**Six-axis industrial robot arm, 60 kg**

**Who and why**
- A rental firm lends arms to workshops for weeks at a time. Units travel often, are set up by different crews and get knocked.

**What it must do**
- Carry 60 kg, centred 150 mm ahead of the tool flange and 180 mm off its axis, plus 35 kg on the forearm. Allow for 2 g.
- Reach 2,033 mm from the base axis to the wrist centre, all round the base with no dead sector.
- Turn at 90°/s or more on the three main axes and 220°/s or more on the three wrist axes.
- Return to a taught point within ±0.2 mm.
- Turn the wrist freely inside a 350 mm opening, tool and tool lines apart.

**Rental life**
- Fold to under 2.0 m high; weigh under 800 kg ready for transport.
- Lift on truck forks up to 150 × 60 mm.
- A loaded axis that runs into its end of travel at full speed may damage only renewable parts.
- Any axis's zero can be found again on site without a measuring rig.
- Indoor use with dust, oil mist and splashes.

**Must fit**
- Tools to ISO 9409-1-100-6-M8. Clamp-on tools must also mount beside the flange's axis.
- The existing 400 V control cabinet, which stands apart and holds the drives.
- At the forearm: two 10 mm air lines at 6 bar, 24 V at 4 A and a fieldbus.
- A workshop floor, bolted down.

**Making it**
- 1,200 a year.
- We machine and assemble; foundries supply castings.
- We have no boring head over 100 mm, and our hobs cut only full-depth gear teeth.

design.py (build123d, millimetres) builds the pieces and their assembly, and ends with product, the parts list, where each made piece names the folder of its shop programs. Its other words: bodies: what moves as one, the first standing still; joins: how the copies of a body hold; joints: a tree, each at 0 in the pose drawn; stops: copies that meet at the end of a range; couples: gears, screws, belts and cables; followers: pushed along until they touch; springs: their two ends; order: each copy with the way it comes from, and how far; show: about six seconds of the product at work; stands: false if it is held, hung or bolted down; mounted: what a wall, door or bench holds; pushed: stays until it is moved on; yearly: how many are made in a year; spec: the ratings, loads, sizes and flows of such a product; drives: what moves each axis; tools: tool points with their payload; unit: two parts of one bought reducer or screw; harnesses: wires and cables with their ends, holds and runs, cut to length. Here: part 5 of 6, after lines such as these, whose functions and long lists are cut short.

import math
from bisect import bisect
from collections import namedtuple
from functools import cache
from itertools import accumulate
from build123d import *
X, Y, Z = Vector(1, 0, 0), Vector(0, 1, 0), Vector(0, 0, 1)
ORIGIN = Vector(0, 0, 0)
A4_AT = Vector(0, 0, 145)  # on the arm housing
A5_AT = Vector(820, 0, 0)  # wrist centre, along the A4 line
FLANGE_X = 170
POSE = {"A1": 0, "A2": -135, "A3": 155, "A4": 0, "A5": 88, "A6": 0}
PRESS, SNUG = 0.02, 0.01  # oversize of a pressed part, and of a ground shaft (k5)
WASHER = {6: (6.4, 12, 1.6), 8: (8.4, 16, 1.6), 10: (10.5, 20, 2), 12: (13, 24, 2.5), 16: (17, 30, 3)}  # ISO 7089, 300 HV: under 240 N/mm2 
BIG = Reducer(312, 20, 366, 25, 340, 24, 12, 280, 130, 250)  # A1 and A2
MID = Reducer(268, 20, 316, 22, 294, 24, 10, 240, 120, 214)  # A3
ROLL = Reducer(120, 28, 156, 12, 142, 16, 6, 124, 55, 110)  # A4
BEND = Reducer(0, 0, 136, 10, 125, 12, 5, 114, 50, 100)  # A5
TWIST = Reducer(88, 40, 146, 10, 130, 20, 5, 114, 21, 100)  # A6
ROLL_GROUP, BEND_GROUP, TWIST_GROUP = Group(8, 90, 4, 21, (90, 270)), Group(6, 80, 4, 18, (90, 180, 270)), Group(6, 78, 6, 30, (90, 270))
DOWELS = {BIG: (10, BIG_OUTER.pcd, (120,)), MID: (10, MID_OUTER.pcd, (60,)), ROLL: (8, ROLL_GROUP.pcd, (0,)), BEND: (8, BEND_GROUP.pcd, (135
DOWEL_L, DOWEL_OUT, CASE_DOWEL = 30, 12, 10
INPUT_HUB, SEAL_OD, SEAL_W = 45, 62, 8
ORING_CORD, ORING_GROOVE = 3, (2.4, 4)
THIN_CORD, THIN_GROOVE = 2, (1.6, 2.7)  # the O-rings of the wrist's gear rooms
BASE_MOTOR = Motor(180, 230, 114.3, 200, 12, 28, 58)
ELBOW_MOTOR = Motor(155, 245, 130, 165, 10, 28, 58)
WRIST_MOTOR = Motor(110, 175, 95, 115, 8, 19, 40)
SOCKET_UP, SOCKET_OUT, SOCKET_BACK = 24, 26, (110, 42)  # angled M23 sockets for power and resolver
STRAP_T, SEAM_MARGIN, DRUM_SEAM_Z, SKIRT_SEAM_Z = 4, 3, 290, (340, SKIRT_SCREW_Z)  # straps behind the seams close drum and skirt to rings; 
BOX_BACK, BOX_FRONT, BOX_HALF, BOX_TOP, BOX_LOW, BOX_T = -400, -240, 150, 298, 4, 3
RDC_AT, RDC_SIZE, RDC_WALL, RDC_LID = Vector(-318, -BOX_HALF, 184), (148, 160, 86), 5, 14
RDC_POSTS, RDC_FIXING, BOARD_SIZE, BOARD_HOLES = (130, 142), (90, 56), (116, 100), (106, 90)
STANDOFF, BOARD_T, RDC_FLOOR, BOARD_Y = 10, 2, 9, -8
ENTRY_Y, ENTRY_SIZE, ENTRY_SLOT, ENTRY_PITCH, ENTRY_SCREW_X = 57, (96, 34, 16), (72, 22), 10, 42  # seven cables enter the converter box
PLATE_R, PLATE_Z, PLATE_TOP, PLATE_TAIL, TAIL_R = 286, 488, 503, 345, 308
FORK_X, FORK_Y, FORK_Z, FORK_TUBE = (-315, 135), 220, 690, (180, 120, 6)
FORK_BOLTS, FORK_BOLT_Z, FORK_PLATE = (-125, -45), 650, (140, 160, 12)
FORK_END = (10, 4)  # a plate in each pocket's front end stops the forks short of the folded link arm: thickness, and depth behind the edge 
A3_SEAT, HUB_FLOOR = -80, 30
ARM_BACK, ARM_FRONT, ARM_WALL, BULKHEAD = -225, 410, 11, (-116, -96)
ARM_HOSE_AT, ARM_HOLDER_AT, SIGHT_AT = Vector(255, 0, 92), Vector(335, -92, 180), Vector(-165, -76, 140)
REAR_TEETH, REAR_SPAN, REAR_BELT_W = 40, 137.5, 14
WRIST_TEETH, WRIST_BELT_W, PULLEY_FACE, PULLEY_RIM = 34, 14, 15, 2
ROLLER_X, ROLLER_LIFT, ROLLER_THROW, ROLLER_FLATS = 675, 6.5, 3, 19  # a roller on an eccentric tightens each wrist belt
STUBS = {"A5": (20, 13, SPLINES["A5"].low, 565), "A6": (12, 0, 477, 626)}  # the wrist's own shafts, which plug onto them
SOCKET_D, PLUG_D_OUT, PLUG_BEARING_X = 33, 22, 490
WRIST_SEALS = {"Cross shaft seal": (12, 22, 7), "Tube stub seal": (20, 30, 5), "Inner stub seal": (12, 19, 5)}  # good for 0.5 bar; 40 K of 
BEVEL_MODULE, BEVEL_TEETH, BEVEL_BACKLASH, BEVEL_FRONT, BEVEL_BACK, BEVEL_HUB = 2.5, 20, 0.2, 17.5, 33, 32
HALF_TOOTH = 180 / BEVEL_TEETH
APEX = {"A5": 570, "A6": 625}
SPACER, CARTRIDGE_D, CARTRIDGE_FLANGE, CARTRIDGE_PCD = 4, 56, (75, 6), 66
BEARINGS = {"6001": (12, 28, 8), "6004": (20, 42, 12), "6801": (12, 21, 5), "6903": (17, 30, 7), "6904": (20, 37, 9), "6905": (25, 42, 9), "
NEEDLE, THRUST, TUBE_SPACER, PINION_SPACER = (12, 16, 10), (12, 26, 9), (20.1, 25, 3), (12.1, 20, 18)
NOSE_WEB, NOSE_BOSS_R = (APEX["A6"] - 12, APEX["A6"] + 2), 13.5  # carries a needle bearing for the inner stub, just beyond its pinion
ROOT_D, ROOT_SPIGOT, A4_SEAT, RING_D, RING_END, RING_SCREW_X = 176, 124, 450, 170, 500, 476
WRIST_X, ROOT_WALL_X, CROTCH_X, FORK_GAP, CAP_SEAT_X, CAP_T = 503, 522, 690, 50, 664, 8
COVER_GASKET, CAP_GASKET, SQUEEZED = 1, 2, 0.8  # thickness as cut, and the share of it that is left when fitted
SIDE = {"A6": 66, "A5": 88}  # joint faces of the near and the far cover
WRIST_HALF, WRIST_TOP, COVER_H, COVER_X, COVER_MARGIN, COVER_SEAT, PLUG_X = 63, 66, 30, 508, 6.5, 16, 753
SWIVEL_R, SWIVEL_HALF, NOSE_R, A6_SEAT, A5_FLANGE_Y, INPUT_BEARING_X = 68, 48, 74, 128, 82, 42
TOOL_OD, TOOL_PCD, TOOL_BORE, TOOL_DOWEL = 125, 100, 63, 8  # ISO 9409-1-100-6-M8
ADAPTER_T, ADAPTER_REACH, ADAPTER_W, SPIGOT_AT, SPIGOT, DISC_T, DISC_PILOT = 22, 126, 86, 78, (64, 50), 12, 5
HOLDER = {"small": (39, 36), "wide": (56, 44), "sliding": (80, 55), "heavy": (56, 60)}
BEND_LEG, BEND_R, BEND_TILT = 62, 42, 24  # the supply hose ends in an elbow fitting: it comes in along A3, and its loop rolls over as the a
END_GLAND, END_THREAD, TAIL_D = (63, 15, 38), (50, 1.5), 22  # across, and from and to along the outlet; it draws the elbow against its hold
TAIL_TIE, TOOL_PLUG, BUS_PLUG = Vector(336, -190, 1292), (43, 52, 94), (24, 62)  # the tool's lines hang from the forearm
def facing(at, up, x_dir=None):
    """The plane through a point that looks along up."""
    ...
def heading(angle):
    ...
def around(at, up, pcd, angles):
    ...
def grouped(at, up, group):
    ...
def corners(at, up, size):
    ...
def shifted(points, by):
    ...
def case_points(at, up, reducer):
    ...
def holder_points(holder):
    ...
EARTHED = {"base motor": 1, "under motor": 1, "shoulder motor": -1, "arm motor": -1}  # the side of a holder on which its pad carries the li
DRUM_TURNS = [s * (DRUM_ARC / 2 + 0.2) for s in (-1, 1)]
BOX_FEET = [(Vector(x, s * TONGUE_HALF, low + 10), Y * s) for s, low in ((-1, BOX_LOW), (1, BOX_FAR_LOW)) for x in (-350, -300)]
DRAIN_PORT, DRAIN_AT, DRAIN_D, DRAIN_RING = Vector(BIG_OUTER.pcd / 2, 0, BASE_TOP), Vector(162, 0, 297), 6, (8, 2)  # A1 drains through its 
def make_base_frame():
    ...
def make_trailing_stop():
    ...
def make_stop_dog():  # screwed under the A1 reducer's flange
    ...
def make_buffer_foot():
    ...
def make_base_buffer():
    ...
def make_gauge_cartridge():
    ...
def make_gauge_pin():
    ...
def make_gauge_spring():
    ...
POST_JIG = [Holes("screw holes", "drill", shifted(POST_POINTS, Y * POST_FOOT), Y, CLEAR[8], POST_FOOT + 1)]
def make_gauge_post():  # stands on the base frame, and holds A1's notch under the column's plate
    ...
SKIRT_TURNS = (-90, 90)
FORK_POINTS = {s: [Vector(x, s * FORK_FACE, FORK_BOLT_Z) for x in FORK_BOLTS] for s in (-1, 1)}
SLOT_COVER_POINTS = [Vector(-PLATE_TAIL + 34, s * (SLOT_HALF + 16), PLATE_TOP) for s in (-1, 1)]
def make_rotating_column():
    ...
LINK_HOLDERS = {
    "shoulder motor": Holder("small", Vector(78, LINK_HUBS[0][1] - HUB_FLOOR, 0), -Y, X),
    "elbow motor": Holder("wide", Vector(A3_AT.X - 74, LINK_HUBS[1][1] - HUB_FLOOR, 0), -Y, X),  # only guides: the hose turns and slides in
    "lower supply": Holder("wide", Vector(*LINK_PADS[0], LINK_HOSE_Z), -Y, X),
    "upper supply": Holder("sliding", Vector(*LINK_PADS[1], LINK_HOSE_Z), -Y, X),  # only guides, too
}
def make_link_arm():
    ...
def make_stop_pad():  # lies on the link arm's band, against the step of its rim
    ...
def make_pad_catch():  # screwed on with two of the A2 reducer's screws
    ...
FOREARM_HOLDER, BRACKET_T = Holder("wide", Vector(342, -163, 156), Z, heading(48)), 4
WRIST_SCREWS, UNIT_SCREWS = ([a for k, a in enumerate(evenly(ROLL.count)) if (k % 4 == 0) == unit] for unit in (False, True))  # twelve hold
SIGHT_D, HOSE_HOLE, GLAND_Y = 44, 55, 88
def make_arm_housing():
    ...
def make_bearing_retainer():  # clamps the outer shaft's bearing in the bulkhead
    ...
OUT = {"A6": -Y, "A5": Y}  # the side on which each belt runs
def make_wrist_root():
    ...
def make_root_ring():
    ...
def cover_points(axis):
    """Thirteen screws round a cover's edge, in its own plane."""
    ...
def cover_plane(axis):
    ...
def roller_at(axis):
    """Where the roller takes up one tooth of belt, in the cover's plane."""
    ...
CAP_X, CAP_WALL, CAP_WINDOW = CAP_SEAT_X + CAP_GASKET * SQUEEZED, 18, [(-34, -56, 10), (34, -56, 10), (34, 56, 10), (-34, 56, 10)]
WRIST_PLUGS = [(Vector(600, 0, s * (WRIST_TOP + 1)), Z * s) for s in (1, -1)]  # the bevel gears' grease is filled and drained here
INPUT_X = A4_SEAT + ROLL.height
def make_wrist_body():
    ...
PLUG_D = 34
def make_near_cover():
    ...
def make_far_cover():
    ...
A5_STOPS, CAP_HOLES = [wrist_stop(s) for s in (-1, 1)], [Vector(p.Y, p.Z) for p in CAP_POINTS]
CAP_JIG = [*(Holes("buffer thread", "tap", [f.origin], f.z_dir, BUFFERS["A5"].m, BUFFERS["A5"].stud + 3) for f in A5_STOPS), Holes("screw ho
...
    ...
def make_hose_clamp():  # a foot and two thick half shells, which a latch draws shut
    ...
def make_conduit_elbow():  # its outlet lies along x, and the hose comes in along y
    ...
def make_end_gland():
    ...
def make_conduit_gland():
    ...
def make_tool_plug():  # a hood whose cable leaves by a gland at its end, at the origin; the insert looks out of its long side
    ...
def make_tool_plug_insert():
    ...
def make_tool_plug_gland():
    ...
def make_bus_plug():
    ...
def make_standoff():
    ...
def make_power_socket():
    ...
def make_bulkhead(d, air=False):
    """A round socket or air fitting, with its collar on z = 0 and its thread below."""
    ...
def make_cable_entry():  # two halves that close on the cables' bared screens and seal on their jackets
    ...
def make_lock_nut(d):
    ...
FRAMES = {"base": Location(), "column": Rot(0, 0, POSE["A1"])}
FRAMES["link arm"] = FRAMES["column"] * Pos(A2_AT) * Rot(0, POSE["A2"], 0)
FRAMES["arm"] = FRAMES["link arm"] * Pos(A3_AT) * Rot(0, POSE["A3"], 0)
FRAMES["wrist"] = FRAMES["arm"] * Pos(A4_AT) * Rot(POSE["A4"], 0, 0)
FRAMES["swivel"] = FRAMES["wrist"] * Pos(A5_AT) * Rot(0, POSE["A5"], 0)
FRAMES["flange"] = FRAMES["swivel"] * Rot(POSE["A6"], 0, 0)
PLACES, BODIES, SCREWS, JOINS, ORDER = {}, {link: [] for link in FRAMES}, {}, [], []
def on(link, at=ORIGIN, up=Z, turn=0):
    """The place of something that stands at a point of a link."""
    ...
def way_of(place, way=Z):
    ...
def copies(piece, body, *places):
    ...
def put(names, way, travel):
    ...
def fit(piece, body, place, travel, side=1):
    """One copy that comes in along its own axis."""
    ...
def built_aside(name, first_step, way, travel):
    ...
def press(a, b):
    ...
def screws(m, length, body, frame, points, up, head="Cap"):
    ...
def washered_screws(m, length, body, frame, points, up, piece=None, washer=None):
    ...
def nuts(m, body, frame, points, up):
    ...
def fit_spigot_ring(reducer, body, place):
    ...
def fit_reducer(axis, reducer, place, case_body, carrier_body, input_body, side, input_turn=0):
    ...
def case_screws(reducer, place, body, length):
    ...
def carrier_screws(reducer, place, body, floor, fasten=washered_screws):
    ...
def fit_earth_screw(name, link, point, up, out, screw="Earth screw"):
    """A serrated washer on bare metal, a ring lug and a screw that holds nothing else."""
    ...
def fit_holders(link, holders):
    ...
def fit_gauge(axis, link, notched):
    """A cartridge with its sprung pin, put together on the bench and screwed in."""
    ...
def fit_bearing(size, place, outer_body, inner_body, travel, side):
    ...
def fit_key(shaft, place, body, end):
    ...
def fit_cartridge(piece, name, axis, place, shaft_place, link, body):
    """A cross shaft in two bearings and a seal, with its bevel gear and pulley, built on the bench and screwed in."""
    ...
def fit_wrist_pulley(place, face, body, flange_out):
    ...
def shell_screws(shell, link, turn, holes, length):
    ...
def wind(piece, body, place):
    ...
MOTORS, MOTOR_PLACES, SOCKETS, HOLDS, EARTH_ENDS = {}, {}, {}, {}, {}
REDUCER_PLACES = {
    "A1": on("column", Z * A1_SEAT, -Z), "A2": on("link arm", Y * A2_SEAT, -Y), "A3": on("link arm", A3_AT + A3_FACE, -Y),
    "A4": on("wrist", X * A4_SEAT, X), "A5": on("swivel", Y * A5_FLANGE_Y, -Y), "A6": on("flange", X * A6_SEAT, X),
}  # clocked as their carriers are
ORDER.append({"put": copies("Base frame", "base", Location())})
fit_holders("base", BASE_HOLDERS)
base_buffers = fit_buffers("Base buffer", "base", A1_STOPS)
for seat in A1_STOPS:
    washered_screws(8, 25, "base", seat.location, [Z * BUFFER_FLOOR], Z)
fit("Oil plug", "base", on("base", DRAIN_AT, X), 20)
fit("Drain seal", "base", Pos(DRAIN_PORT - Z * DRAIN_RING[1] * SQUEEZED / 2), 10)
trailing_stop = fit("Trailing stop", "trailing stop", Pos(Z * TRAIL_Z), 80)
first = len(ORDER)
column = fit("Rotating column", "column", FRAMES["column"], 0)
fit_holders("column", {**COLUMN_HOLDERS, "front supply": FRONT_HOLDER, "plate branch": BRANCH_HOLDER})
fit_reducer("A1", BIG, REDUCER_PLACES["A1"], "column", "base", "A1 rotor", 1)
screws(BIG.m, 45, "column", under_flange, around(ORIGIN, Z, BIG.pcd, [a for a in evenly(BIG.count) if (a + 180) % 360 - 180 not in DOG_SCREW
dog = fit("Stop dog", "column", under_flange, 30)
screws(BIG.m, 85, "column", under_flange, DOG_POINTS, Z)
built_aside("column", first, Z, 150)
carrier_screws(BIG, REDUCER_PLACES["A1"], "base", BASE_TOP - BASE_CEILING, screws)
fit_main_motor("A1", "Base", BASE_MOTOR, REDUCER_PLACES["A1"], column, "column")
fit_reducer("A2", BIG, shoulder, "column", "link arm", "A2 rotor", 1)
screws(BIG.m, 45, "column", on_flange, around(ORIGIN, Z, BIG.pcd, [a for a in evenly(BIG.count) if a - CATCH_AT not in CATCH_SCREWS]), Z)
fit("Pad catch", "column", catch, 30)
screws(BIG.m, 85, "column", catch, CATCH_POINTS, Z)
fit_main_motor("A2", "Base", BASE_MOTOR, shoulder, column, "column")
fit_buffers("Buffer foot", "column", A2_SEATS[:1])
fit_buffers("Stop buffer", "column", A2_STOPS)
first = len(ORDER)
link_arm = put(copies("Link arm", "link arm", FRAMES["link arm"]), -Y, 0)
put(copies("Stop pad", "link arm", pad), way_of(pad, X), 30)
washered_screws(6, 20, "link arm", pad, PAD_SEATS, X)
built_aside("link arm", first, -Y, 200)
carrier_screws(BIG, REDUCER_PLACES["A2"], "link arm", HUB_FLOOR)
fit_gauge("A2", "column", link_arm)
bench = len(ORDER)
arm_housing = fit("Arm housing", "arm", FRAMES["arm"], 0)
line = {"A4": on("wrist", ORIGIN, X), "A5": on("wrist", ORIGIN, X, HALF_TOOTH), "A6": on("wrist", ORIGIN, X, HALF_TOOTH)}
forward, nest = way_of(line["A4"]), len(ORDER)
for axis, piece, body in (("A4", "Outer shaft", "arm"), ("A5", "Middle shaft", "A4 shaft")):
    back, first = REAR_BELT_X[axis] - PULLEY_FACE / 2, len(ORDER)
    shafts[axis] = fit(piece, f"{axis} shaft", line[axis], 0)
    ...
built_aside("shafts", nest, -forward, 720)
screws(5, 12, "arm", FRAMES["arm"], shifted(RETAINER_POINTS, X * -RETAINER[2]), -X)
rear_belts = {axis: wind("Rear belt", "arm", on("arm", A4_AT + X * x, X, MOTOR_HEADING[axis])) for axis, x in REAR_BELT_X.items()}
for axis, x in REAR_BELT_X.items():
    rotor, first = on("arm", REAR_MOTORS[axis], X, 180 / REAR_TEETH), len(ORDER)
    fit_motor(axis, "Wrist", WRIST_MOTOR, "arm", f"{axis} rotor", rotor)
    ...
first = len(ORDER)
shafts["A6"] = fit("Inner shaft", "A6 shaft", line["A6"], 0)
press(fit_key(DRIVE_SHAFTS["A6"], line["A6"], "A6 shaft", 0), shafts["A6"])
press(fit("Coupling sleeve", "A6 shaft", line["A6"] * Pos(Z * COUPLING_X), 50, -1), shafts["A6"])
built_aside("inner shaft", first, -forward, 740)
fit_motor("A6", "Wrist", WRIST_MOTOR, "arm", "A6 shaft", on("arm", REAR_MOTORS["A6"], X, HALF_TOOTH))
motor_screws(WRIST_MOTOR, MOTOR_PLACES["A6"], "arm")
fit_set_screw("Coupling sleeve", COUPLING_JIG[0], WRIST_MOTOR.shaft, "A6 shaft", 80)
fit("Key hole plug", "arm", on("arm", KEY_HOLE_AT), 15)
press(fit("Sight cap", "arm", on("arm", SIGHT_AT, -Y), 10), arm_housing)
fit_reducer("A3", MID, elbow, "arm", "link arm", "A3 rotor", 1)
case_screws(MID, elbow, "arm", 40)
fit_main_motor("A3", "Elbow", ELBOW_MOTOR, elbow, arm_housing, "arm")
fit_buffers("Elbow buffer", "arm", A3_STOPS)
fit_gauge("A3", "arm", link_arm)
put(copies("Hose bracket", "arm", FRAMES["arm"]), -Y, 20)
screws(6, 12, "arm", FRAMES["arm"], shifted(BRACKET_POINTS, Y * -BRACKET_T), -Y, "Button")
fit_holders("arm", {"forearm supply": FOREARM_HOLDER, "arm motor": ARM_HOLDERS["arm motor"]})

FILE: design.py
nuts(6, "arm", FRAMES["arm"], shifted(holder_points(FOREARM_HOLDER), Z * -BRACKET_T), -Z)
outlet = FRAMES["arm"] * facing(FOREARM_HOLDER.at + Z * HOLDER["wide"][1], Z, FOREARM_HOLDER.along).location * Rot(-BEND_TILT, 0, 0)
conduit_elbow = put(copies("Conduit elbow", "arm", outlet), -way_of(outlet, X), 50)
HOLDS["forearm supply"] = {"by": conduit_elbow, "at": (outlet * Pos(-BEND_LEG, -BEND_LEG)).position, "along": way_of(outlet, Y)}
HOLDS["supply outlet"] = {"by": put(copies("End gland", "arm", outlet), way_of(outlet, X), 20), "at": (outlet * Pos(X * (END_GLAND[2] - 3))).position, "along": way_of(outlet, X)}
for name, way in (("near gland", -Y), ("far gland", Y)):
    gland = on("arm", ARM_HOSE_AT + way * GLAND_Y, way)
    HOLDS[name] = {"by": fit("Conduit gland", "arm", gland, 20), "at": gland.position, "along": way}
    press(HOLDS[name]["by"], arm_housing)

# ---- A4: the reducer slides onto the outer shaft's spline, and its screws are tightened while the ring's face is free
first, root = len(ORDER), on("arm", A4_AT + X * A4_SEAT, X, 90)
ring = root * Rot(0, 0, -90)
fit("Wrist root", "arm", root * Pos(Z * (ARM_FRONT - A4_SEAT)), 0)
fit_reducer("A4", ROLL, root, "arm", "wrist", "A4 shaft", 1, -90)
root_ring = fit("Root ring", "arm", ring, 60)
screws(ROLL.m, 40, "arm", ring, around(Z * (RING_SCREW_X - A4_SEAT), Z, ROLL.pcd, UNIT_SCREWS), Z)
built_aside("wrist root", first, forward, 90)
screws(ROLL.m, 80, "arm", ring, around(Z * (RING_SCREW_X - A4_SEAT), Z, ROLL.pcd, WRIST_SCREWS), Z)

# ---- The bevel gears are set on the bench by spacers ground to fit. They run in fluid grease (NLGI 00), which lip seals and O-rings keep from the belts
body_step = len(ORDER)
wrist = put(copies("Wrist body", "wrist", FRAMES["wrist"]), forward, 0)
press(fit("Needle bearing", "wrist", line["A4"] * Pos(Z * (NOSE_WEB[0] + 1)), 130, -1), wrist)
input_step, stubs, pinions, wheels, cross_pulleys = len(ORDER), {}, {}, {}, {}
stubs["A5"] = fit("Tube stub", "A5 shaft", line["A5"], 0)
press(fit("Needle bearing", "A5 shaft", line["A5"] * Pos(Z * (STUBS["A5"][3] - NEEDLE[2])), 20), stubs["A5"])
press(fit("Inner stub seal", "A5 shaft", line["A5"] * Pos(Z * INNER_SEAL_X), 70, -1), stubs["A5"])
first = len(ORDER)
stubs["A6"] = fit("Inner stub", "A6 shaft", line["A6"], 0)
press(fit_key(STUB_SHAFTS["A6"], line["A6"], "A6 shaft", 0), stubs["A6"])
press(fit("Plug sleeve", "A6 shaft", line["A6"], 30, -1), stubs["A6"])
for race, stub in zip(fit_bearing("6801", line["A6"] * Pos(Z * PLUG_BEARING_X), "A5 shaft", "A6 shaft", 145, 1), stubs.values()):
    press(race, stub)
built_aside("inner stub", first, -forward, 195)
first = len(ORDER)
input_cartridge = fit("Input cartridge", "wrist", line["A4"], 0)
press(fit("Tube stub seal", "wrist", line["A4"] * Pos(Z * TUBE_SEAL_X), 30), input_cartridge)
fit("O-ring 52", "wrist", line["A4"] * Pos(Z * INPUT_RING_X), 30)

for size, x, side in (("6904", INPUT_X, -1), ("6004", FRONT_BEARING_X, 1)):
    outer, inner = fit_bearing(size, line["A4"] * Pos(Z * x), "wrist", "A5 shaft", 30, side)
    press(outer, input_cartridge)
    press(inner, stubs["A5"])
built_aside("input bearings", first, forward, 130)
for axis, piece, spacer, size in (("A5", "Tube bevel gear", "Tube spacer", TUBE_SPACER), ("A6", "Bevel gear", "Pinion spacer", PINION_SPACER)):
    if axis == "A6":
        washers = copies("Thrust bearing seat", "A5 shaft", line["A5"] * Pos(Z * STUBS["A5"][3])) + copies("Thrust bearing runner", "A6 shaft", line["A6"] * facing(Z * (STUBS["A5"][3] + THRUST[2]), -Z).location)
        put(washers, forward, 70)
        press(washers[1], stubs["A6"])
    fit(spacer, f"{axis} shaft", line[axis] * Pos(Z * (APEX[axis] - BEVEL_BACK - size[2])), 100)
    press(fit_key(STUB_SHAFTS[axis], line[axis], f"{axis} shaft", -1), stubs[axis])
    pinions[axis] = fit(piece, f"{axis} shaft", line[axis] * facing(Z * APEX[axis], -Z).location, 100, -1)
    press(pinions[axis], stubs[axis])
built_aside("wrist input", input_step, -forward, 130)
press(input_cartridge, wrist)
for axis, piece in (("A5", "Long cartridge"), ("A6", "Short cartridge")):
    cross = on("wrist", X * APEX[axis], OUT[axis])
    _, wheels[axis], cross_pulleys[axis] = fit_cartridge(piece, axis, axis, cross, cross, "wrist", f"{axis} cross shaft")
built_aside("wrist body", body_step, forward, 110)  # its two pulleys are turned by hand until the splines enter, A5's first
washered_screws(ROLL_GROUP.m, 30, "wrist", FRAMES["wrist"], grouped(X * (ROOT_WALL_X - 1), X, ROLL_GROUP), X)  # through the fork cap's window; flange sealant closes the joint
fit_gauge("A4", "wrist", root_ring)
fit("Cap gasket", "wrist", on("wrist", X * CAP_SEAT_X, X), 250)
cap = on("wrist", X * CAP_X, X)
fit("Fork cap", "wrist", cap, 250)
screws(5, 20, "wrist", cap, CAP_JIG[-1].points, Z)
for seat in A5_STOPS:
    fit("Wrist buffer", "wrist", cap * seat.location, 60)
for p, w in WRIST_PLUGS:
    fit("Oil plug", "wrist", on("wrist", p, w), 20)

# ---- A5
swivel = put(copies("Swivel housing", "swivel", FRAMES["swivel"]), way_of(FRAMES["swivel"], X), 180)
fit("O-ring 60", "swivel", on("swivel", Y * (A5_OUTPUT_Y - THIN_GROOVE[0] / 2), Y), 70)
bend = on("wrist", A5_AT + Y * A5_FLANGE_Y, -Y)
fit_reducer("A5", BEND, bend, "wrist", "swivel", "A5 input", -1)
screws(BEND_GROUP.m, 65, "swivel", REDUCER_PLACES["A5"], grouped(ORIGIN, Z, BEND_GROUP), -Z)
trunnion, centre_pinion, trunnion_pulley = fit_cartridge("Trunnion", "trunnion", "A6", on("swivel", ORIGIN, -Y), on("wrist", A5_AT, -Y), "swivel", "A6 centre shaft")
outer, inner = fit_bearing("6815", on("wrist", A5_AT - Y * SIDE["A6"], Y), "wrist", "swivel", 50, -1)
press(outer, wrist)
press(inner, trunnion)
screws(BEND.m, 20, "wrist", bend, case_points(ORIGIN, Z, BEND), -Z)  # last, when the case has centred itself on the trunnion's bearing
fit_gauge("A5", "wrist", swivel)
for p, w in SWIVEL_PLUGS:
    fit("Oil plug", "swivel", on("swivel", p, w), 20)
centre_pulleys = {"A6": trunnion_pulley, "A5": fit_wrist_pulley(on("wrist", A5_AT, Y), SIDE["A5"], "A5 input", True)}
press(centre_pulleys["A5"], "A5 reducer input-1")
rollers = {}
for axis, side in (("A5", "Far"), ("A6", "Near")):
    wind(f"{axis} wrist belt", "wrist", on("wrist", X * APEX[axis] + OUT[axis] * (SIDE[axis] + SPACER + PULLEY_RIM + PULLEY_FACE / 2), OUT[axis]))
    joint_face, first = FRAMES["wrist"] * cover_plane(axis).location, len(ORDER)
    post = joint_face * Pos(roller_at(axis))
    eccentric = fit("Belt eccentric", "wrist", post, 0)
    for z in (ROLLER_LIFT, ROLLER_LIFT + BEARINGS["6903"][2]):
        outer, inner = fit_bearing("6903", post * Pos(Z * z), f"{axis} roller", "wrist", 20, 1)
        press(inner, eccentric)
    rollers[axis] = (post, outer)
    built_aside(f"{axis} tensioner", first, way_of(post), 30)
    screws(6, 30, "wrist", post, [Vector(ROLLER_THROW, 0, ECCENTRIC_H)], Z, "Button")
    fit(f"{side} gasket", "wrist", joint_face, 30)
    seated = joint_face * Pos(Z * COVER_GASKET * SQUEEZED)
    press(fit(f"{side} cover", "wrist", seated, 40), fit("Cover plug", "wrist", seated * Pos(PLUG_X, 0, COVER_H - 1.5), 10))
    screws(5, 25, "wrist", seated, shifted(cover_points(axis), Z * COVER_SEAT), Z)

# ---- A6 and the flange
twist, first = on("swivel", X * A6_SEAT, X), len(ORDER)
fit_reducer("A6", TWIST, twist, "swivel", "flange", "A6 input", 1, HALF_TOOTH - POSE["A5"])
fit_spigot_ring(TWIST, "swivel", twist)
outer, inner = fit_bearing("6006", on("swivel", X * INPUT_BEARING_X, X), "swivel", "A6 input", 50, -1)
press(outer, swivel)
press(inner, "A6 reducer input-1")
centre_wheel = fit("Bevel gear", "A6 input", on("swivel", ORIGIN, X, HALF_TOOTH - POSE["A5"]), 30, -1)
press(centre_wheel, "A6 reducer input-1")
press(fit("Carrier cap", "flange", twist * Pos(Z * TWIST.height), 15), "A6 reducer carrier-1")
built_aside("A6 reducer", first, way_of(twist), 120)
case_screws(TWIST, twist, "swivel", 20)
ORDER[-1] = {"put": ORDER[-1]["put"], "path": [way_of(twist) * 40, forward * 300]}
tool = on("flange", X * FLANGE_X, X)
flange = fit("Tool flange", "flange", tool, 30)
screws(TWIST_GROUP.m, 25, "flange", tool, TOOL_CUTS[0].points, Z)
put(copies("Gauge arm", "swivel", FRAMES["swivel"]), Y, 20)
screws(5, 16, "swivel", FRAMES["swivel"], GAUGE_ARM_JIG[0].points, Y)
fit_gauge("A6", "swivel", flange)

# ---- The finished arm is hung on the link arm
built_aside("arm", bench, Y, 200)
carrier_screws(MID, REDUCER_PLACES["A3"], "link arm", HUB_FLOOR)
fit_holders("link arm", LINK_HOLDERS)

# ---- The adapter
press(fit("Dowel pin", "flange", tool * Pos(DOWEL_AT - Z * 8), 20), flange)
fit("Centring disc", "flange", tool, 30)
adapter, first = tool * Pos(Z * DISC_T), len(ORDER)
fit("Tool adapter", "flange", adapter, 0)
spigot = fit("Tool spigot", "flange", adapter * Pos(0, -SPIGOT_AT, ADAPTER_T), 20)
for p in SPIGOT_DOWELS:
    press(fit("Dowel pin", "flange", adapter * Pos(p + Z * SPIGOT_DOWEL_Z), 40, -1), spigot)
screws(8, 25, "flange", adapter, shifted(SPIGOT_POINTS, Z * 9), -Z)
built_aside("adapter", first, way_of(tool), 30)
screws(8, 35, "flange", adapter, shifted(TOOL_POINTS, Z * (ADAPTER_T - 9)), Z)
ORDER[-1] = {"put": ORDER[-1]["put"], "path": [way_of(tool) * 46, forward * 300]}

# ---- Boxes and board: the cables are laid while both lids are off
first, converter = len(ORDER), RDC_PLANE.location
box = put(copies("Connection box", "base", Location()), X, 0)
JOINS.append([put(copies("Drum bridge", "base", on("base", turn=180)), X, 30), box, "weld"])  # a MAG stitch seam under the box's roof
for name, p in zip(("box", "bond"), EARTH_POINTS):
    fit_earth_screw(name, "base", p + Y * BOX_T, Y, -X, "Long earth screw")
nuts(6, "base", Location(), EARTH_POINTS, -Y)
fit("Converter box", "base", converter, 20)
screws(5, 12, "base", converter, corners(Z * -BOX_T, Z, RDC_FIXING), -Z)
cable_entry = fit("Cable entry", "base", converter, 30, -1)
screws(4, 25, "base", converter, shifted(ENTRY_SCREWS, Z * -ENTRY_SIZE[2]), -Z)
put(copies("Standoff", "base", *[converter * Pos(p + Z * RDC_FLOOR) for p in BOARD_POINTS]), -Y, 90)
fit("Converter board", "base", converter * Pos(0, BOARD_Y, RDC_FLOOR + STANDOFF) * Rot(0, 0, 180), 90)  # its sockets face the lid
screws(3, 6, "base", converter, shifted(BOARD_POINTS, Z * (RDC_FLOOR + STANDOFF + BOARD_T)), Z)
built_aside("connection box", first, -X, 200)
for p, w in BOX_FEET:
    screws(6, 12, "base", Location(), [p + w * BOX_T], w, "Button")
TOOL_PLUGS = {}
for lead, piece, kind, drop, up in (("tool supply", "Tool plug", "heavy-duty", Vector(80, -66, -166), Vector(-3, 1, 10)), ("tool bus", "Bus plug", "M12 4", Vector(-22, -30, -58), Vector(4, 1, 8))):
    place = facing(TAIL_TIE + drop, up.normalized(), Y.cross(up)).location
    parts = [name for part in (("", " insert", " gland") if piece == "Tool plug" else ("",)) for name in copies(piece + part, "arm", place)]
    put(parts, -Y, 200)
    TOOL_PLUGS[lead] = (parts[-1], kind, place)
WIRED_AFTER = ORDER[-1]["put"][0]

# ---- Lids, covers and fork pockets
first = len(ORDER)
plate = fit("Socket plate", "base", Location(), 0)
for p, w in PLATE_SCREWS:
    press(fit("Clinch nut", "base", on("base", p - w * 2 * BOX_T, -w), 10), plate)  # pressed in before the plate is coated
fit_earth_screw("plate", "base", PLATE_EARTH + X * BOX_T, X, Y, "Long earth screw")
nuts(6, "base", Location(), [PLATE_EARTH], -X)
fit("Power socket", "base", on("base", POWER_AT, -X), 60)
screws(4, 16, "base", Location(), corners(POWER_AT - X * 4, -X, POWER_SCREWS), -X)
nuts(4, "base", Location(), corners(POWER_AT + X * BOX_T, X, POWER_SCREWS), X)
for piece, points in (*((name, [p]) for name, (p, _) in ROUND_SOCKETS.items()), ("Air fitting", AIR_PORTS)):
    put(copies(piece, "base", *[on("base", p, -X) for p in points]), -X, 40)
    put(copies(f"{piece} nut", "base", *[on("base", p + X * BOX_T, X) for p in points]), X, 40)
built_aside("socket plate", first, -X, 60)
for p, w in PLATE_SCREWS:
    screws(6, 12, "base", Location(), [p], w, "Button")
fit("Lid gasket", "base", converter * Pos(Z * RDC_SIZE[2]), 20)
lid = converter * Pos(Z * (RDC_SIZE[2] + COVER_GASKET * SQUEEZED))
fit("Converter lid", "base", lid, 20)
screws(5, 20, "base", lid, corners(Z * (RDC_LID - 4), Z, RDC_POSTS), Z)
for piece, link, shell, turns in (("Drum shell", "base", DRUM, DRUM_TURNS), ("Skirt shell", "column", SKIRT, SKIRT_TURNS)):
    last = []
    for turn in turns:
        first, seam = len(ORDER), [hole for hole in shell.holes if abs(hole[0]) == shell.arc / 2 - SEAM_MARGIN]
        half = put(copies(piece, link, on(link, turn=turn)), heading(turn), 350)
        if shell == DRUM:
            JOINS.append([put(copies("Drum liner", link, on(link, turn=turn)), -heading(turn), 50), half, "glue"])
        strapped = [hole for hole in seam if hole[0] > 0 and (shell == SKIRT or turn < 0)]  # this end brings its strap along
        if strapped:
            middle = turn + turns[1]
            put(copies(piece.replace("shell", "strap"), link, on(link, turn=middle)), -heading(middle), 30)
            shell_screws(shell, link, turn, strapped, 6)
        built_aside(f"{piece.lower()} {'near' if turn < 0 else 'far'}", first, heading(turn), 350)
        shell_screws(shell, link, turn, [hole for hole in shell.holes if hole not in seam], 12)
        last.append((turn, [hole for hole in seam if hole not in strapped]))
    for turn, holes in last:
        shell_screws(shell, link, turn, holes, 6)
(gauge_post,) = copies("Gauge post", "base", Location())
ORDER.append({"put": [gauge_post], "path": [X * -4, (Y - X) * 150]})
screws(8, 35, "base", Location(), POST_JIG[0].points, Y)
fit_gauge("A1", "column", gauge_post)
fit("Slot cover", "column", on("column", Vector(-PLATE_TAIL, 0, PLATE_TOP)), 40)
screws(6, 12, "column", FRAMES["column"], shifted(SLOT_COVER_POINTS, Z * BOX_T), Z, "Button")
for s, points in FORK_POINTS.items():
    first = len(ORDER)
    pocket = fit("Fork pocket", "column", on("column", Vector(sum(FORK_X) / 2, s * (FORK_Y + FORK_TUBE[0] / 2), FORK_Z + FORK_TUBE[1] / 2), Z, 90 + 90 * s), 0)
    JOINS.append([fit("Fork plate", "column", on("column", (points[0] + points[1]) / 2, Y * s, 90 + 90 * s), 20, -1), pocket, "weld"])  # MAG fillets
    front = Vector(FORK_X[1] - sum(FORK_END), s * (FORK_Y + FORK_TUBE[0] / 2), FORK_Z + FORK_TUBE[1] / 2 - 0.5)  # the end plate rests on the tube's lower wall
    JOINS.append([fit("Fork end plate", "column", on("column", front, X), 20), pocket, "weld"])
    built_aside(f"fork pocket {'near' if s < 0 else 'far'}", first, Y * s, 200)
    screws(16, 35, "column", FRAMES["column"], shifted(points, Y * s * FORK_PLATE[2]), Y * s)


# ======== Wiring
# The controller stands in a cabinet of its own and reaches the socket plate by cable.
#   Power socket: six inverter outputs of 400 V (A1 and A2 14.5 A, 32 A for seconds; A3 8.6 and 20 A; A4 to A6 3.5 and 7 A), six 24 V brake outputs of 1.2 A at most, and earth.
#     One screened cable runs to each motor: its cores end on a module of their own, its earth on a bar and its screen in its gland.
#     The stop buttons on cabinet and pendant cut inverters and brake outputs; the spring brakes then hold.
#     The cabinet has the 25 A fuses and trips on current and winding heat. A 4 mm2 wire earths plate, box, base, column, link arm and arm.
#   Data socket: 24 V 0.3 A and an RS-422 link for the converter board, which excites and reads the six resolvers and winding sensors, each by a screened cable.
#     The cable entry earths these screens on the converter box.
#   Tool supply (24 V 4 A), tool bus and two air lines of 6 bar pass from their sockets straight to the forearm.


def at(link, *point):
    return (FRAMES[link] * Pos(*point)).position


def polar(radius, angle, z):
    return heading(angle) * radius + Z * z


def drum_loop(side, radius):
    """The rolling U that takes up A1 between the pedestal and the drum."""
    return [polar(radius, side * a, z) for a, z in ((120, 62), (90, 62), (54, 66), (24, 115), (8.5, 245), (24, 380), (54, 435), (100, 444))]


MOTOR_AMPS = {"A1": 14.5, "A2": 14.5, "A3": 8.6, "A4": 3.5, "A5": 3.5, "A6": 3.5}
MOTOR_CABLE = {a: ("6x4", 14.2) if amps > 10 else ("6x2.5", 11.8) if amps > 5 else ("6x0.75", 8) for a, amps in MOTOR_AMPS.items()}
POWER_CORES = [("U", "1", "brown"), ("V", "2", "black"), ("W", "6", "grey"), ("PE", "3", "green-yellow"), ("BRAKE+", "4", "red"), ("BRAKE-", "5", "blue")]
RESOLVER_CORES = [("EXC{}", "white"), ("GND", "brown"), ("SIN{}+", "green"), ("SIN{}-", "yellow"), ("COS{}+", "grey"), ("COS{}-", "pink"), ("TEMP{}", "red"), ("GND", "blue")]
DATA_CORES = [("+24V", "red"), ("GND", "blue"), ("TX+", "white"), ("TX-", "brown"), ("RX+", "green"), ("RX-", "yellow")]
EARTH_CHAIN = ["earth feed", "plate earth", "box earth", *(f"{name} earth" for name in EARTHED)]


def back_shell(copy, kind, at, amps, out=X):
    """A cable's end in a socket on the plate."""
    return {"on": copy, "drawn": copy, "by": kind, "at": at, "out": out, "fitted_in_place": True, "keyed": "by insert and label", "amps": amps}


def entry_hold(name):
    return {f"{name} entry": {"by": cable_entry, "at": RDC_PLANE.from_local_coords(ENTRY_HOLES[name] - Z * ENTRY_SIZE[2] / 2), "along": Y}}


MOTOR_ENDS = {
    **{name: end for name, end in EARTH_ENDS.items() if name in EARTH_CHAIN},
    "earth feed": back_shell("Power socket-1", "heavy-duty", POWER_AT + Vector(28, 1 - POWER_CUT[0] / 2, 0), 40, -Y),
    **{f"{a} {kind}": {"on": name, "by": "M23", "at": (foot * Pos(SOCKET_OUT, 0, SOCKET_UP)).position, "out": way_of(foot, X), "keyed": "by insert, length and label"} for a in POSE for kind, (name, foot) in zip(("power", "resolver"), SOCKETS[a].items())},
    **{f"{a} feed": back_shell("Power socket-1", "heavy-duty", POWER_AT + Vector(POWER_BACK, (k - 2.5) * POWER_PITCH, 0), 40) for k, a in enumerate(POSE)},
    **{f"{a} input": {"board": "Converter board-1", "ref": f"J{a[1]}", "keyed": "by length and label"} for a in POSE},
}
MOTOR_RUNS = [
    ["earth feed", 155, Vector(-366, -22, 165), Vector(-378, -40, 208), "plate earth", 235, Vector(-365, -45, 235), Vector(-360, -110, 268), "box earth", 125, Vector(-335, -115, 275), "inputs"],
    *([name, length, f"{name} earth"] for name, length in zip(EARTHED, (85, 85, 110, 85))),
    *([f"{a} feed", 210 - 4 * k, "base motor"] for k, a in enumerate(POSE)),
    *([f"{a} input", inside, f"{a} entry", outside, "inputs"] for a, inside, outside in zip(POSE, (180, 180, 175, 155, 155, 155), (85, 90, 90, 90, 85, 95))),
    {"via": ["inputs", 290, Vector(-292, 15, 165), "base motor"], "cover": "braid"},
    {"via": ["base motor", 1380, *drum_loop(1, 215), "under motor"], "cover": "conduit 42"},
    *(["under motor", length, Vector(-255, 35, 500), Vector(-262, 35, 600), Vector(-215, 90, z), Vector(-150, 114, z + 20), f"A1 {kind}"] for kind, z, length in (("power", 700, 550), ("resolver", 765, 610))),
    {"via": ["under motor", 570, Vector(-228, 60, 460), Vector(-228, -20, 525), Vector(-195, -110, 548), Vector(-120, -192, 538), "plate branch"], "cover": "conduit 29"},
    {"via": ["plate branch", 530, Vector(85, -200, 570), Vector(115, -170, 635), Vector(114, -80, 655), Vector(114, 80, 650), "shoulder fork"], "cover": "conduit 29"},
    *(["shoulder fork", length, Vector(165, y, 640), Vector(228, y - 25, 680), f"A2 {kind}"] for kind, y, length in (("power", 260, 265), ("resolver", 305, 290))),
    {"via": ["under motor", 620, Vector(-250, 60, 455), Vector(-275, -20, 525), Vector(-250, -130, 556), Vector(-160, -225, 550), "plate motor"], "cover": "conduit 29"},
    {"via": ["plate motor", 715, Vector(120, -285, 542), Vector(235, -292, 560), Vector(330, -300, 670), Vector(345, -265, 790), "shoulder motor"], "cover": "conduit 29"},
    {"via": ["shoulder motor", 1420, HOLDS["elbow motor"]["at"], *(at("link arm", *p) for p in ((845, -310, -50), (820, -340, -150), (735, -280, -195), (662, -170, -190))), "near gland"], "cover": "conduit 29"},
    {"via": ["near gland", 176, "far gland"], "cover": "conduit 29"},
    *(["far gland", length, at("arm", 205, y, 98), f"A3 {kind}"] for kind, y, length in (("power", 165, 235), ("resolver", 215, 280))),
    {"via": ["far gland", 350, at("arm", 205, 180, 135), at("arm", 115, 150, 172), "arm motor"], "cover": "conduit 29"},
    *(["arm motor", length + more, *(at("arm", x - back * k, y, z) for k, (x, y, z) in zip((0.3, 0.8), points)), f"{a} {kind}"]
      for a, length, points in (("A4", 520, ((-150, 215, 90), (-265, 185, -60))), ("A5", 425, ((-140, 230, 175), (-245, 285, 165))), ("A6", 355, ((-120, 165, 225), (-215, 165, 240)))) for kind, back, more in (("power", 0, 0), ("resolver", 68, 55))),
]
SUPPLY_INLETS = {
    **{line: back_shell(f"{piece}-1", kind, ROUND_SOCKETS[piece][0] + X * SOCKET_SHELL, amps) for line, piece, kind, amps in (("tool supply", "Supply socket", "M17", 10), ("tool bus", "Bus socket", "M12 4", 4))},
    **{f"air {k}": {"on": f"Air fitting-{k}", "by": "fitting", "at": p + X * 14, "out": X} for k, p in enumerate(AIR_PORTS, 1)},
}
SUPPLY_RUNS = [
    *([f"{line} in", length, "base supply"] for line, length in zip(SUPPLY_INLETS, (240, 248, 250, 255))),
    {"via": ["base supply", 1375, *drum_loop(-1, 225), "under supply"], "cover": "conduit 29"},
    {"via": ["under supply", 500, Vector(-212, -50, 455), Vector(-215, 30, 505), Vector(-205, 120, 550), Vector(-160, 210, 558), "plate supply"], "cover": "conduit 29"},
    {"via": ["plate supply", 685, Vector(50, 270, 552), Vector(210, 215, 552), Vector(375, 160, 560), "front supply"], "cover": "conduit 42"},
    {"via": ["front supply", 825, Vector(446, -120, 556), Vector(460, -255, 640), Vector(430, -342, 745), Vector(368, -372, 858), "lower supply"], "cover": "conduit 42"},
    {"via": ["lower supply", 1410, *(at("link arm", *p) for p in ((460, -365, -22), (650, -389, -30), (790, -508, -110), (818, -607, -270), (727, -588, -434), (620, -438, -470))), "forearm supply"], "cover": "conduit 42"},
    ["forearm supply", 143, (outlet * Pos(-50, -12)).position, "supply outlet"],
    {"via": ["supply outlet", 285, "tail tie"], "cover": "ties"},
    *(["tail tie", length, f"{line} out"] for line, length in zip(SUPPLY_INLETS, (202, 74, 70, 71))),
]

HARNESSES = [
    {
        "name": "Motor cables", "after": WIRED_AFTER, "ends": MOTOR_ENDS, "runs": MOTOR_RUNS,
        "wires": [["PE", f"{a}.1", f"{b}.1", "4 mm2 flex green-yellow"] for a, b in zip(EARTH_CHAIN, EARTH_CHAIN[1:])],
        "holds": {**{name: hold for name, hold in HOLDS.items() if "supply" not in name and name != "elbow motor"}, "inputs": {"at": Vector(-316, -60, 232), "along": Y * 3 - Z}, **{name: hold for a in POSE for name, hold in entry_hold(a).items()}, "shoulder fork": {"at": Vector(114, 185, 640), "along": Y}},
        "cables": [
            *({"kind": f"{size} screened robot cable, 600 V", "d": d, "from": f"{a} feed", "to": f"{a} power", "cores": [[net if net == "PE" else f"{a} {net}", str(k + 1), pin, colour, MOTOR_AMPS[a] if k < 3 else 0 if net == "PE" else 1.2] for k, (net, pin, colour) in enumerate(POWER_CORES)]} for a, (size, d) in MOTOR_CABLE.items()),
            *({"kind": "8x0.14 screened robot cable, twisted pairs", "d": RESOLVER_CABLE_D, "from": f"{a} input", "to": f"{a} resolver", "cores": [[net.format(a[1]), str(k + 1), str(k + 1), colour, 0.03] for k, (net, colour) in enumerate(RESOLVER_CORES)]} for a in POSE),
        ],
    },
    {
        "name": "Data lead", "after": WIRED_AFTER, "runs": [["socket", 230, "data entry", 160, "board"]], "holds": entry_hold("data"),
        "ends": {"socket": back_shell("Round socket-1", "M23", ROUND_SOCKETS["Round socket"][0] + X * SOCKET_SHELL, 7), "board": {"board": "Converter board-1", "ref": "J7"}},
        "cables": [{"kind": "6x0.25 screened cable, twisted pairs", "d": DATA_CABLE_D, "from": "socket", "to": "board", "cores": [[net, str(k + 1), str(k + 1), colour, 0.3 if k < 2 else 0.03] for k, (net, colour) in enumerate(DATA_CORES)]}],
    },
    {
        "name": "Tool supply", "after": WIRED_AFTER, "runs": SUPPLY_RUNS,
        "holds": {**{name: hold for name, hold in HOLDS.items() if "supply" in name and name != "upper supply"}, "tail tie": {"at": TAIL_TIE, "along": X - Z * 2}},
        "ends": {
            **{f"{line} in": end for line, end in SUPPLY_INLETS.items()},
            **{f"{line} out": {"on": copy, "drawn": copy, "by": kind, "at": place.position, "out": way_of(place), "fitted_in_place": True, "amps": 10} for line, (copy, kind, place) in TOOL_PLUGS.items()},
            **{f"air {k} out": {"by": "open", "body": "arm", "at": TAIL_TIE + Vector(30, 16 * k - 20, -62), "out": Z * 2 - X} for k in (1, 2)},
        },
        "cables": [
            {"kind": "5x1 grey robot cable", "d": 9, "from": "tool supply in", "to": "tool supply out", "cores": [[net, str(k + 1), str(k + 1), colour, 0 if net == "PE" else 4] for k, (net, colour) in enumerate((("+24V SENSORS", "brown"), ("GND", "blue"), ("+24V VALVES", "black"), ("GND", "grey"), ("PE", "green-yellow")))]},
            {"kind": "4x0.34 screened robot cable, twisted pairs", "d": 6.5, "from": "tool bus in", "to": "tool bus out", "cores": [[net, str(k + 1), str(k + 1), colour, 0.05] for k, (net, colour) in enumerate((("BUS A", "green"), ("BUS B", "red"), ("BUS 5V", "white"), ("GND", "blue")))]},
            *({"kind": "blue PU hose 10x7", "d": 10, "from": f"air {k} in", "to": f"air {k} out"} for k in (1, 2)),
        ],
    },
]

if __name__ == "__main__":

    def placed(name, piece):
        return [place * piece for place in PLACES[name]]

    assembly = Compound(children=[
        *placed("Base frame", make_base_frame()),  # Base frame
        *placed("Rotating column", make_rotating_column()),  # Rotating column
        *placed("Link arm", make_link_arm()),  # Link arm
        *placed("Arm housing", make_arm_housing()),  # Arm housing
        *placed("Wrist root", make_wrist_root()),  # Wrist root
        *placed("Root ring", make_root_ring()),  # Root ring
        *placed("Wrist body", make_wrist_body()),  # Wrist body
        *placed("Near cover", make_near_cover()),  # Near cover
        *placed("Far cover", make_far_cover()),  # Far cover
        *placed("Near gasket", make_near_gasket()),  # Near gasket
        *placed("Far gasket", make_far_gasket()),  # Far gasket
        *placed("Cap gasket", make_cap_gasket()),  # Cap gasket
        *placed("Fork cap", make_fork_cap()),  # Fork cap
        *placed("Swivel housing", make_swivel_housing()),  # Swivel housing
        *placed("Tool flange", make_tool_flange()),  # Tool flange
        *placed("Centring disc", make_centring_disc()),  # Centring disc
        *placed("Tool adapter", make_tool_adapter()),  # Tool adapter
        *placed("Tool spigot", make_tool_spigot()),  # Tool spigot
        *placed("Drum shell", make_drum_shell()),  # Drum shell
        *placed("Drum liner", make_drum_liner()),  # Drum liner
        *placed("Skirt shell", make_skirt_shell()),  # Skirt shell
        *placed("Drum strap", make_drum_strap()),  # Drum strap
        *placed("Drum bridge", make_drum_bridge()),  # Drum bridge
        *placed("Skirt strap", make_skirt_strap()),  # Skirt strap
        *placed("Connection box", make_connection_box()),  # Connection box
        *placed("Socket plate", make_socket_plate()),  # Socket plate
        *placed("Converter box", make_converter_box()),  # Converter box
        *placed("Converter lid", make_converter_lid()),  # Converter lid
        *placed("Lid gasket", make_lid_gasket()),  # Lid gasket
        *placed("Converter board", make_converter_board()),  # Converter board
        *placed("Slot cover", make_slot_cover()),  # Slot cover
        *placed("Hose bracket", make_hose_bracket()),  # Hose bracket
        *placed("Fork pocket", make_fork_pocket()),  # Fork pocket
        *placed("Fork plate", make_fork_plate()),  # Fork plate
        *placed("Fork end plate", make_fork_end_plate()),  # Fork end plate
        *placed("Trailing stop", make_trailing_stop()),  # Trailing stop
        *placed("Stop dog", make_stop_dog()),  # Stop dog
        *placed("Base buffer", make_base_buffer()),  # Base buffer
        *placed("Stop pad", make_stop_pad()),  # Stop pad
        *placed("Pad catch", make_pad_catch()),  # Pad catch
        *placed("Buffer foot", make_buffer_foot()),  # Buffer foot
        *placed("Gauge cartridge", make_gauge_cartridge()),  # Gauge cartridge
        *placed("Gauge pin", make_gauge_pin()),  # Gauge pin
        *placed("Gauge spring", make_gauge_spring()),  # Gauge spring
        *placed("Gauge post", make_gauge_post()),  # Gauge post
        *placed("Gauge arm", make_gauge_arm()),  # Gauge arm
        *placed("Bearing retainer", make_bearing_retainer()),  # Bearing retainer
        *placed("Outer shaft", make_outer_shaft()),  # Outer shaft
        *placed("Middle shaft", make_middle_shaft()),  # Middle shaft
        *placed("Inner shaft", make_inner_shaft()),  # Inner shaft
        *placed("Tube stub", make_tube_stub()),  # Tube stub
        *placed("Inner stub", make_inner_stub()),  # Inner stub
        *placed("Plug sleeve", make_plug_sleeve()),  # Plug sleeve
        *placed("Input cartridge", make_input_cartridge()),  # Input cartridge
        *placed("Short cross shaft", make_short_cross_shaft()),  # Short cross shaft
        *placed("Long cross shaft", make_long_cross_shaft()),  # Long cross shaft
        *placed("Coupling sleeve", make_coupling_sleeve()),  # Coupling sleeve
        *placed("Wrist pulley", make_wrist_pulley()),  # Wrist pulley
        *placed("A4 motor pulley", make_a4_motor_pulley()),  # A4 motor pulley
        *placed("A5 motor pulley", make_a5_motor_pulley()),  # A5 motor pulley
        *placed("A4 shaft pulley", make_a4_shaft_pulley()),  # A4 shaft pulley
        *placed("A5 shaft pulley", make_a5_shaft_pulley()),  # A5 shaft pulley
        *placed("Bevel gear", make_bevel_gear()),  # Bevel gear
        *placed("Tube bevel gear", make_tube_bevel_gear()),  # Tube bevel gear
        *placed("Short cartridge", make_short_cartridge()),  # Short cartridge
        *placed("Long cartridge", make_long_cartridge()),  # Long cartridge
        *placed("Belt eccentric", make_belt_eccentric()),  # Belt eccentric
        *placed("Trunnion", make_trunnion()),  # Trunnion
        *placed("A1 reducer case", make_reducer_case(BIG)),  # A1 reducer case
        *placed("A1 reducer carrier", make_reducer_carrier(BIG, drain=True)),  # A1 reducer carrier
        *placed("A1 reducer input", make_reducer_input(BIG)),  # A1 reducer input
        *placed("A1 main bearing", make_main_bearing(BIG)),  # A1 main bearing
        *placed("A1 output seal", make_lip_seal(BIG.out, BIG.out + 20)),  # A1 output seal
        *placed("A2 reducer case", make_reducer_case(BIG)),  # A2 reducer case
        *placed("A2 reducer carrier", make_reducer_carrier(BIG)),  # A2 reducer carrier
        *placed("A2 reducer input", make_reducer_input(BIG)),  # A2 reducer input
        *placed("A2 main bearing", make_main_bearing(BIG)),  # A2 main bearing
        *placed("A2 output seal", make_lip_seal(BIG.out, BIG.out + 20)),  # A2 output seal
        *placed("A3 reducer case", make_reducer_case(MID)),  # A3 reducer case
        *placed("A3 reducer carrier", make_reducer_carrier(MID)),  # A3 reducer carrier
        *placed("A3 reducer input", make_reducer_input(MID)),  # A3 reducer input
        *placed("A3 main bearing", make_main_bearing(MID)),  # A3 main bearing
        *placed("A3 output seal", make_lip_seal(MID.out, MID.out + 20)),  # A3 output seal
        *placed("A4 reducer case", make_reducer_case(ROLL)),  # A4 reducer case
        *placed("A4 reducer carrier", make_reducer_carrier(ROLL)),  # A4 reducer carrier
        *placed("A4 reducer input", make_reducer_input(ROLL)),  # A4 reducer input
        *placed("A5 reducer case", make_reducer_case(BEND)),  # A5 reducer case
        *placed("A5 reducer carrier", make_reducer_carrier(BEND)),  # A5 reducer carrier
        *placed("A5 reducer input", make_reducer_input(BEND)),  # A5 reducer input
        *placed("A6 reducer case", make_reducer_case(TWIST)),  # A6 reducer case
        *placed("A6 reducer carrier", make_reducer_carrier(TWIST)),  # A6 reducer carrier
        *placed("A6 reducer input", make_reducer_input(TWIST)),  # A6 reducer input
        *placed("Base motor housing", make_motor_housing(BASE_MOTOR)),  # Base motor housing
        *placed("Base motor rotor", make_motor_rotor(BASE_MOTOR)),  # Base motor rotor
        *placed("Base motor stator", make_motor_ring(BASE_MOTOR, "stator")),  # Base motor stator
        *placed("Base motor brake", make_motor_ring(BASE_MOTOR, "brake")),  # Base motor brake
        *placed("Base motor resolver", make_motor_ring(BASE_MOTOR, "resolver")),  # Base motor resolver
        *placed("Base motor socket", make_motor_socket()),  # Base motor socket
        *placed("Elbow motor housing", make_motor_housing(ELBOW_MOTOR)),  # Elbow motor housing
        *placed("Elbow motor rotor", make_motor_rotor(ELBOW_MOTOR)),  # Elbow motor rotor
        *placed("Elbow motor stator", make_motor_ring(ELBOW_MOTOR, "stator")),  # Elbow motor stator
        *placed("Elbow motor brake", make_motor_ring(ELBOW_MOTOR, "brake")),  # Elbow motor brake
        *placed("Elbow motor resolver", make_motor_ring(ELBOW_MOTOR, "resolver")),  # Elbow motor resolver
        *placed("Elbow motor socket", make_motor_socket()),  # Elbow motor socket
        *placed("Wrist motor housing", make_motor_housing(WRIST_MOTOR)),  # Wrist motor housing
        *placed("Wrist motor rotor", make_motor_rotor(WRIST_MOTOR)),  # Wrist motor rotor
        *placed("Wrist motor stator", make_motor_ring(WRIST_MOTOR, "stator")),  # Wrist motor stator
        *placed("Wrist motor brake", make_motor_ring(WRIST_MOTOR, "brake")),  # Wrist motor brake
        *placed("Wrist motor resolver", make_motor_ring(WRIST_MOTOR, "resolver")),  # Wrist motor resolver
        *placed("Wrist motor socket", make_motor_socket()),  # Wrist motor socket
        *placed("Bearing 6001 outer", make_bearing_ring("6001", outer=True)),  # Bearing 6001 outer
        *placed("Bearing 6001 inner", make_bearing_ring("6001", outer=False)),  # Bearing 6001 inner
        *placed("Bearing 6004 outer", make_bearing_ring("6004", outer=True)),  # Bearing 6004 outer
        *placed("Bearing 6004 inner", make_bearing_ring("6004", outer=False)),  # Bearing 6004 inner
        *placed("Bearing 6903 outer", make_bearing_ring("6903", outer=True)),  # Bearing 6903 outer
        *placed("Bearing 6903 inner", make_bearing_ring("6903", outer=False)),  # Bearing 6903 inner
        *placed("Bearing 6801 outer", make_bearing_ring("6801", outer=True)),  # Bearing 6801 outer
        *placed("Bearing 6801 inner", make_bearing_ring("6801", outer=False)),  # Bearing 6801 inner
        *placed("Bearing 6904 outer", make_bearing_ring("6904", outer=True)),  # Bearing 6904 outer
        *placed("Bearing 6904 inner", make_bearing_ring("6904", outer=False)),  # Bearing 6904 inner
        *placed("Bearing 6905 outer", make_bearing_ring("6905", outer=True)),  # Bearing 6905 outer
        *placed("Bearing 6905 inner", make_bearing_ring("6905", outer=False)),  # Bearing 6905 inner
        *placed("Bearing 6907 outer", make_bearing_ring("6907", outer=True)),  # Bearing 6907 outer
        *placed("Bearing 6907 inner", make_bearing_ring("6907", outer=False)),  # Bearing 6907 inner
        *placed("Bearing 6006 outer", make_bearing_ring("6006", outer=True)),  # Bearing 6006 outer
        *placed("Bearing 6006 inner", make_bearing_ring("6006", outer=False)),  # Bearing 6006 inner
        *placed("Bearing 6815 outer", make_bearing_ring("6815", outer=True)),  # Bearing 6815 outer
        *placed("Bearing 6815 inner", make_bearing_ring("6815", outer=False)),  # Bearing 6815 inner
        *placed("Needle bearing", make_ring(NEEDLE[0] + 0.06, NEEDLE[1] + PRESS, NEEDLE[2])),  # Needle bearing
        *placed("Thrust bearing seat", make_thrust_washer(THRUST[0] + 1)),  # Thrust bearing seat
        *placed("Thrust bearing runner", make_thrust_washer(THRUST[0])),  # Thrust bearing runner
        *placed("Spacer ring", make_ring(12.1, 16, SPACER)),  # Spacer ring
        *placed("Long spacer ring", make_ring(12.1, 16, SPACER + PULLEY_RIM)),  # Long spacer ring
        *placed("Pinion spacer", make_ring(*PINION_SPACER)),  # Pinion spacer
        *placed("Tube spacer", make_ring(*TUBE_SPACER)),  # Tube spacer
        *placed("Circlip 35", make_shaft_circlip(35)),  # Circlip 35
        *placed("Circlip 25", make_shaft_circlip(25)),  # Circlip 25
        *placed("Circlip 42", make_bore_circlip(42)),  # Circlip 42
        *placed("Parallel key", make_parallel_key()),  # Parallel key
        *placed("Rear belt", make_belt(REAR_TEETH, REAR_SPAN, REAR_BELT_W)),  # Rear belt
        *placed("A5 wrist belt", make_belt(WRIST_TEETH, A5_AT.X - APEX["A5"], WRIST_BELT_W, "A5")),  # A5 wrist belt
        *placed("A6 wrist belt", make_belt(WRIST_TEETH, A5_AT.X - APEX["A6"], WRIST_BELT_W, "A6")),  # A6 wrist belt
        *placed("Input seal", make_lip_seal(INPUT_HUB, SEAL_OD)),  # Input seal
        *placed("Cross shaft seal", make_lip_seal(*WRIST_SEALS["Cross shaft seal"])),  # Cross shaft seal
        *placed("Tube stub seal", make_lip_seal(*WRIST_SEALS["Tube stub seal"])),  # Tube stub seal
        *placed("Inner stub seal", make_lip_seal(*WRIST_SEALS["Inner stub seal"])),  # Inner stub seal
        *placed("O-ring 306", make_o_ring(BIG.spigot - ORING_GROOVE[0], ORING_CORD)),  # O-ring 306
        *placed("O-ring 262", make_o_ring(MID.spigot - ORING_GROOVE[0], ORING_CORD)),  # O-ring 262
        *placed("O-ring 82", make_o_ring(TWIST.spigot - ORING_GROOVE[0], ORING_CORD)),  # O-ring 82
        *placed("O-ring 60", make_o_ring(CARRIER_RING + THIN_CORD, THIN_CORD)),  # O-ring 60
        *placed("O-ring 52", make_o_ring(CARTRIDGE_D - THIN_GROOVE[0], THIN_CORD)),  # O-ring 52
        *placed("Drain seal", make_o_ring(sum(DRAIN_RING), DRAIN_RING[1])),  # Drain seal
        *placed("Oil plug", make_oil_plug()),  # Oil plug
        *placed("Sight cap", make_sealing_cap(SIGHT_D, SIGHT_D + 12, 3)),  # Sight cap
        *placed("Cover plug", make_sealing_cap(PLUG_D, PLUG_D + 6, 1.5)),  # Cover plug
        *placed("Carrier cap", make_sealing_cap(ANVIL_HOLE, ANVIL_HOLE + 6, 1.5)),  # Carrier cap
        *placed("Stop buffer", make_stud_buffer("A2")),  # Stop buffer
        *placed("Elbow buffer", make_stud_buffer("A3")),  # Elbow buffer
        *placed("Wrist buffer", make_stud_buffer("A5")),  # Wrist buffer
        *placed("Heavy hose holder", make_hose_clamp()),  # Heavy hose holder
        *placed("Small hose holder", make_hose_holder("small")),  # Small hose holder
        *placed("Wide hose holder", make_hose_holder("wide")),  # Wide hose holder
        *placed("Sliding hose holder", make_hose_holder("sliding")),  # Sliding hose holder
        *placed("Conduit gland", make_conduit_gland()),  # Conduit gland
        *placed("Conduit elbow", make_conduit_elbow()),  # Conduit elbow
        *placed("End gland", make_end_gland()),  # End gland
        *placed("Tool plug", make_tool_plug()),  # Tool plug
        *placed("Tool plug insert", make_tool_plug_insert()),  # Tool plug insert
        *placed("Tool plug gland", make_tool_plug_gland()),  # Tool plug gland
        *placed("Bus plug", make_bus_plug()),  # Bus plug
        *placed("Standoff", make_standoff()),  # Standoff
        *placed("Power socket", make_power_socket()),  # Power socket
        *placed("Cable entry", make_cable_entry()),  # Cable entry
        *placed("Round socket", make_bulkhead(ROUND_SOCKETS["Round socket"][1])),  # Round socket

        *placed("Round socket nut", make_lock_nut(ROUND_SOCKETS["Round socket"][1])),  # Round socket nut
        *placed("Supply socket", make_bulkhead(ROUND_SOCKETS["Supply socket"][1])),  # Supply socket
        *placed("Supply socket nut", make_lock_nut(ROUND_SOCKETS["Supply socket"][1])),  # Supply socket nut
        *placed("Bus socket", make_bulkhead(ROUND_SOCKETS["Bus socket"][1])),  # Bus socket
        *placed("Bus socket nut", make_lock_nut(ROUND_SOCKETS["Bus socket"][1])),  # Bus socket nut
        *placed("Air fitting", make_bulkhead(AIR_PORT_D, air=True)),  # Air fitting
        *placed("Air fitting nut", make_lock_nut(AIR_PORT_D)),  # Air fitting nut
        *placed("Earth lock washer", make_ring(*EARTH_WASHER)),  # Earth lock washer
        *placed("Earth screw", make_button_screw(10)),  # Earth screw
        *placed("Long earth screw", make_button_screw(12)),  # Long earth screw
        *placed("Clinch nut", make_clinch_nut()),  # Clinch nut
        *placed("Key hole plug", make_set_screw(10, 10)),  # Key hole plug
        *placed("Set screw", make_set_screw()),  # Set screw
        *placed("Dowel pin", make_ring(0, TOOL_DOWEL, DOWEL_L)),  # Dowel pin
        *placed("Diamond pin", make_diamond_pin(CASE_DOWEL)),  # Diamond pin
        *placed("Small diamond pin", make_diamond_pin(DOWELS[ROLL][0])),  # Small diamond pin
        *placed("Gauge clip", make_e_clip()),  # Gauge clip
        *placed("Gauge cap", make_gauge_cap()),  # Gauge cap
        *placed("Washer M6", make_ring(*WASHER[6])),  # Washer M6
        *placed("Washer M8", make_ring(*WASHER[8])),  # Washer M8
        *placed("Washer M10", make_ring(*WASHER[10])),  # Washer M10
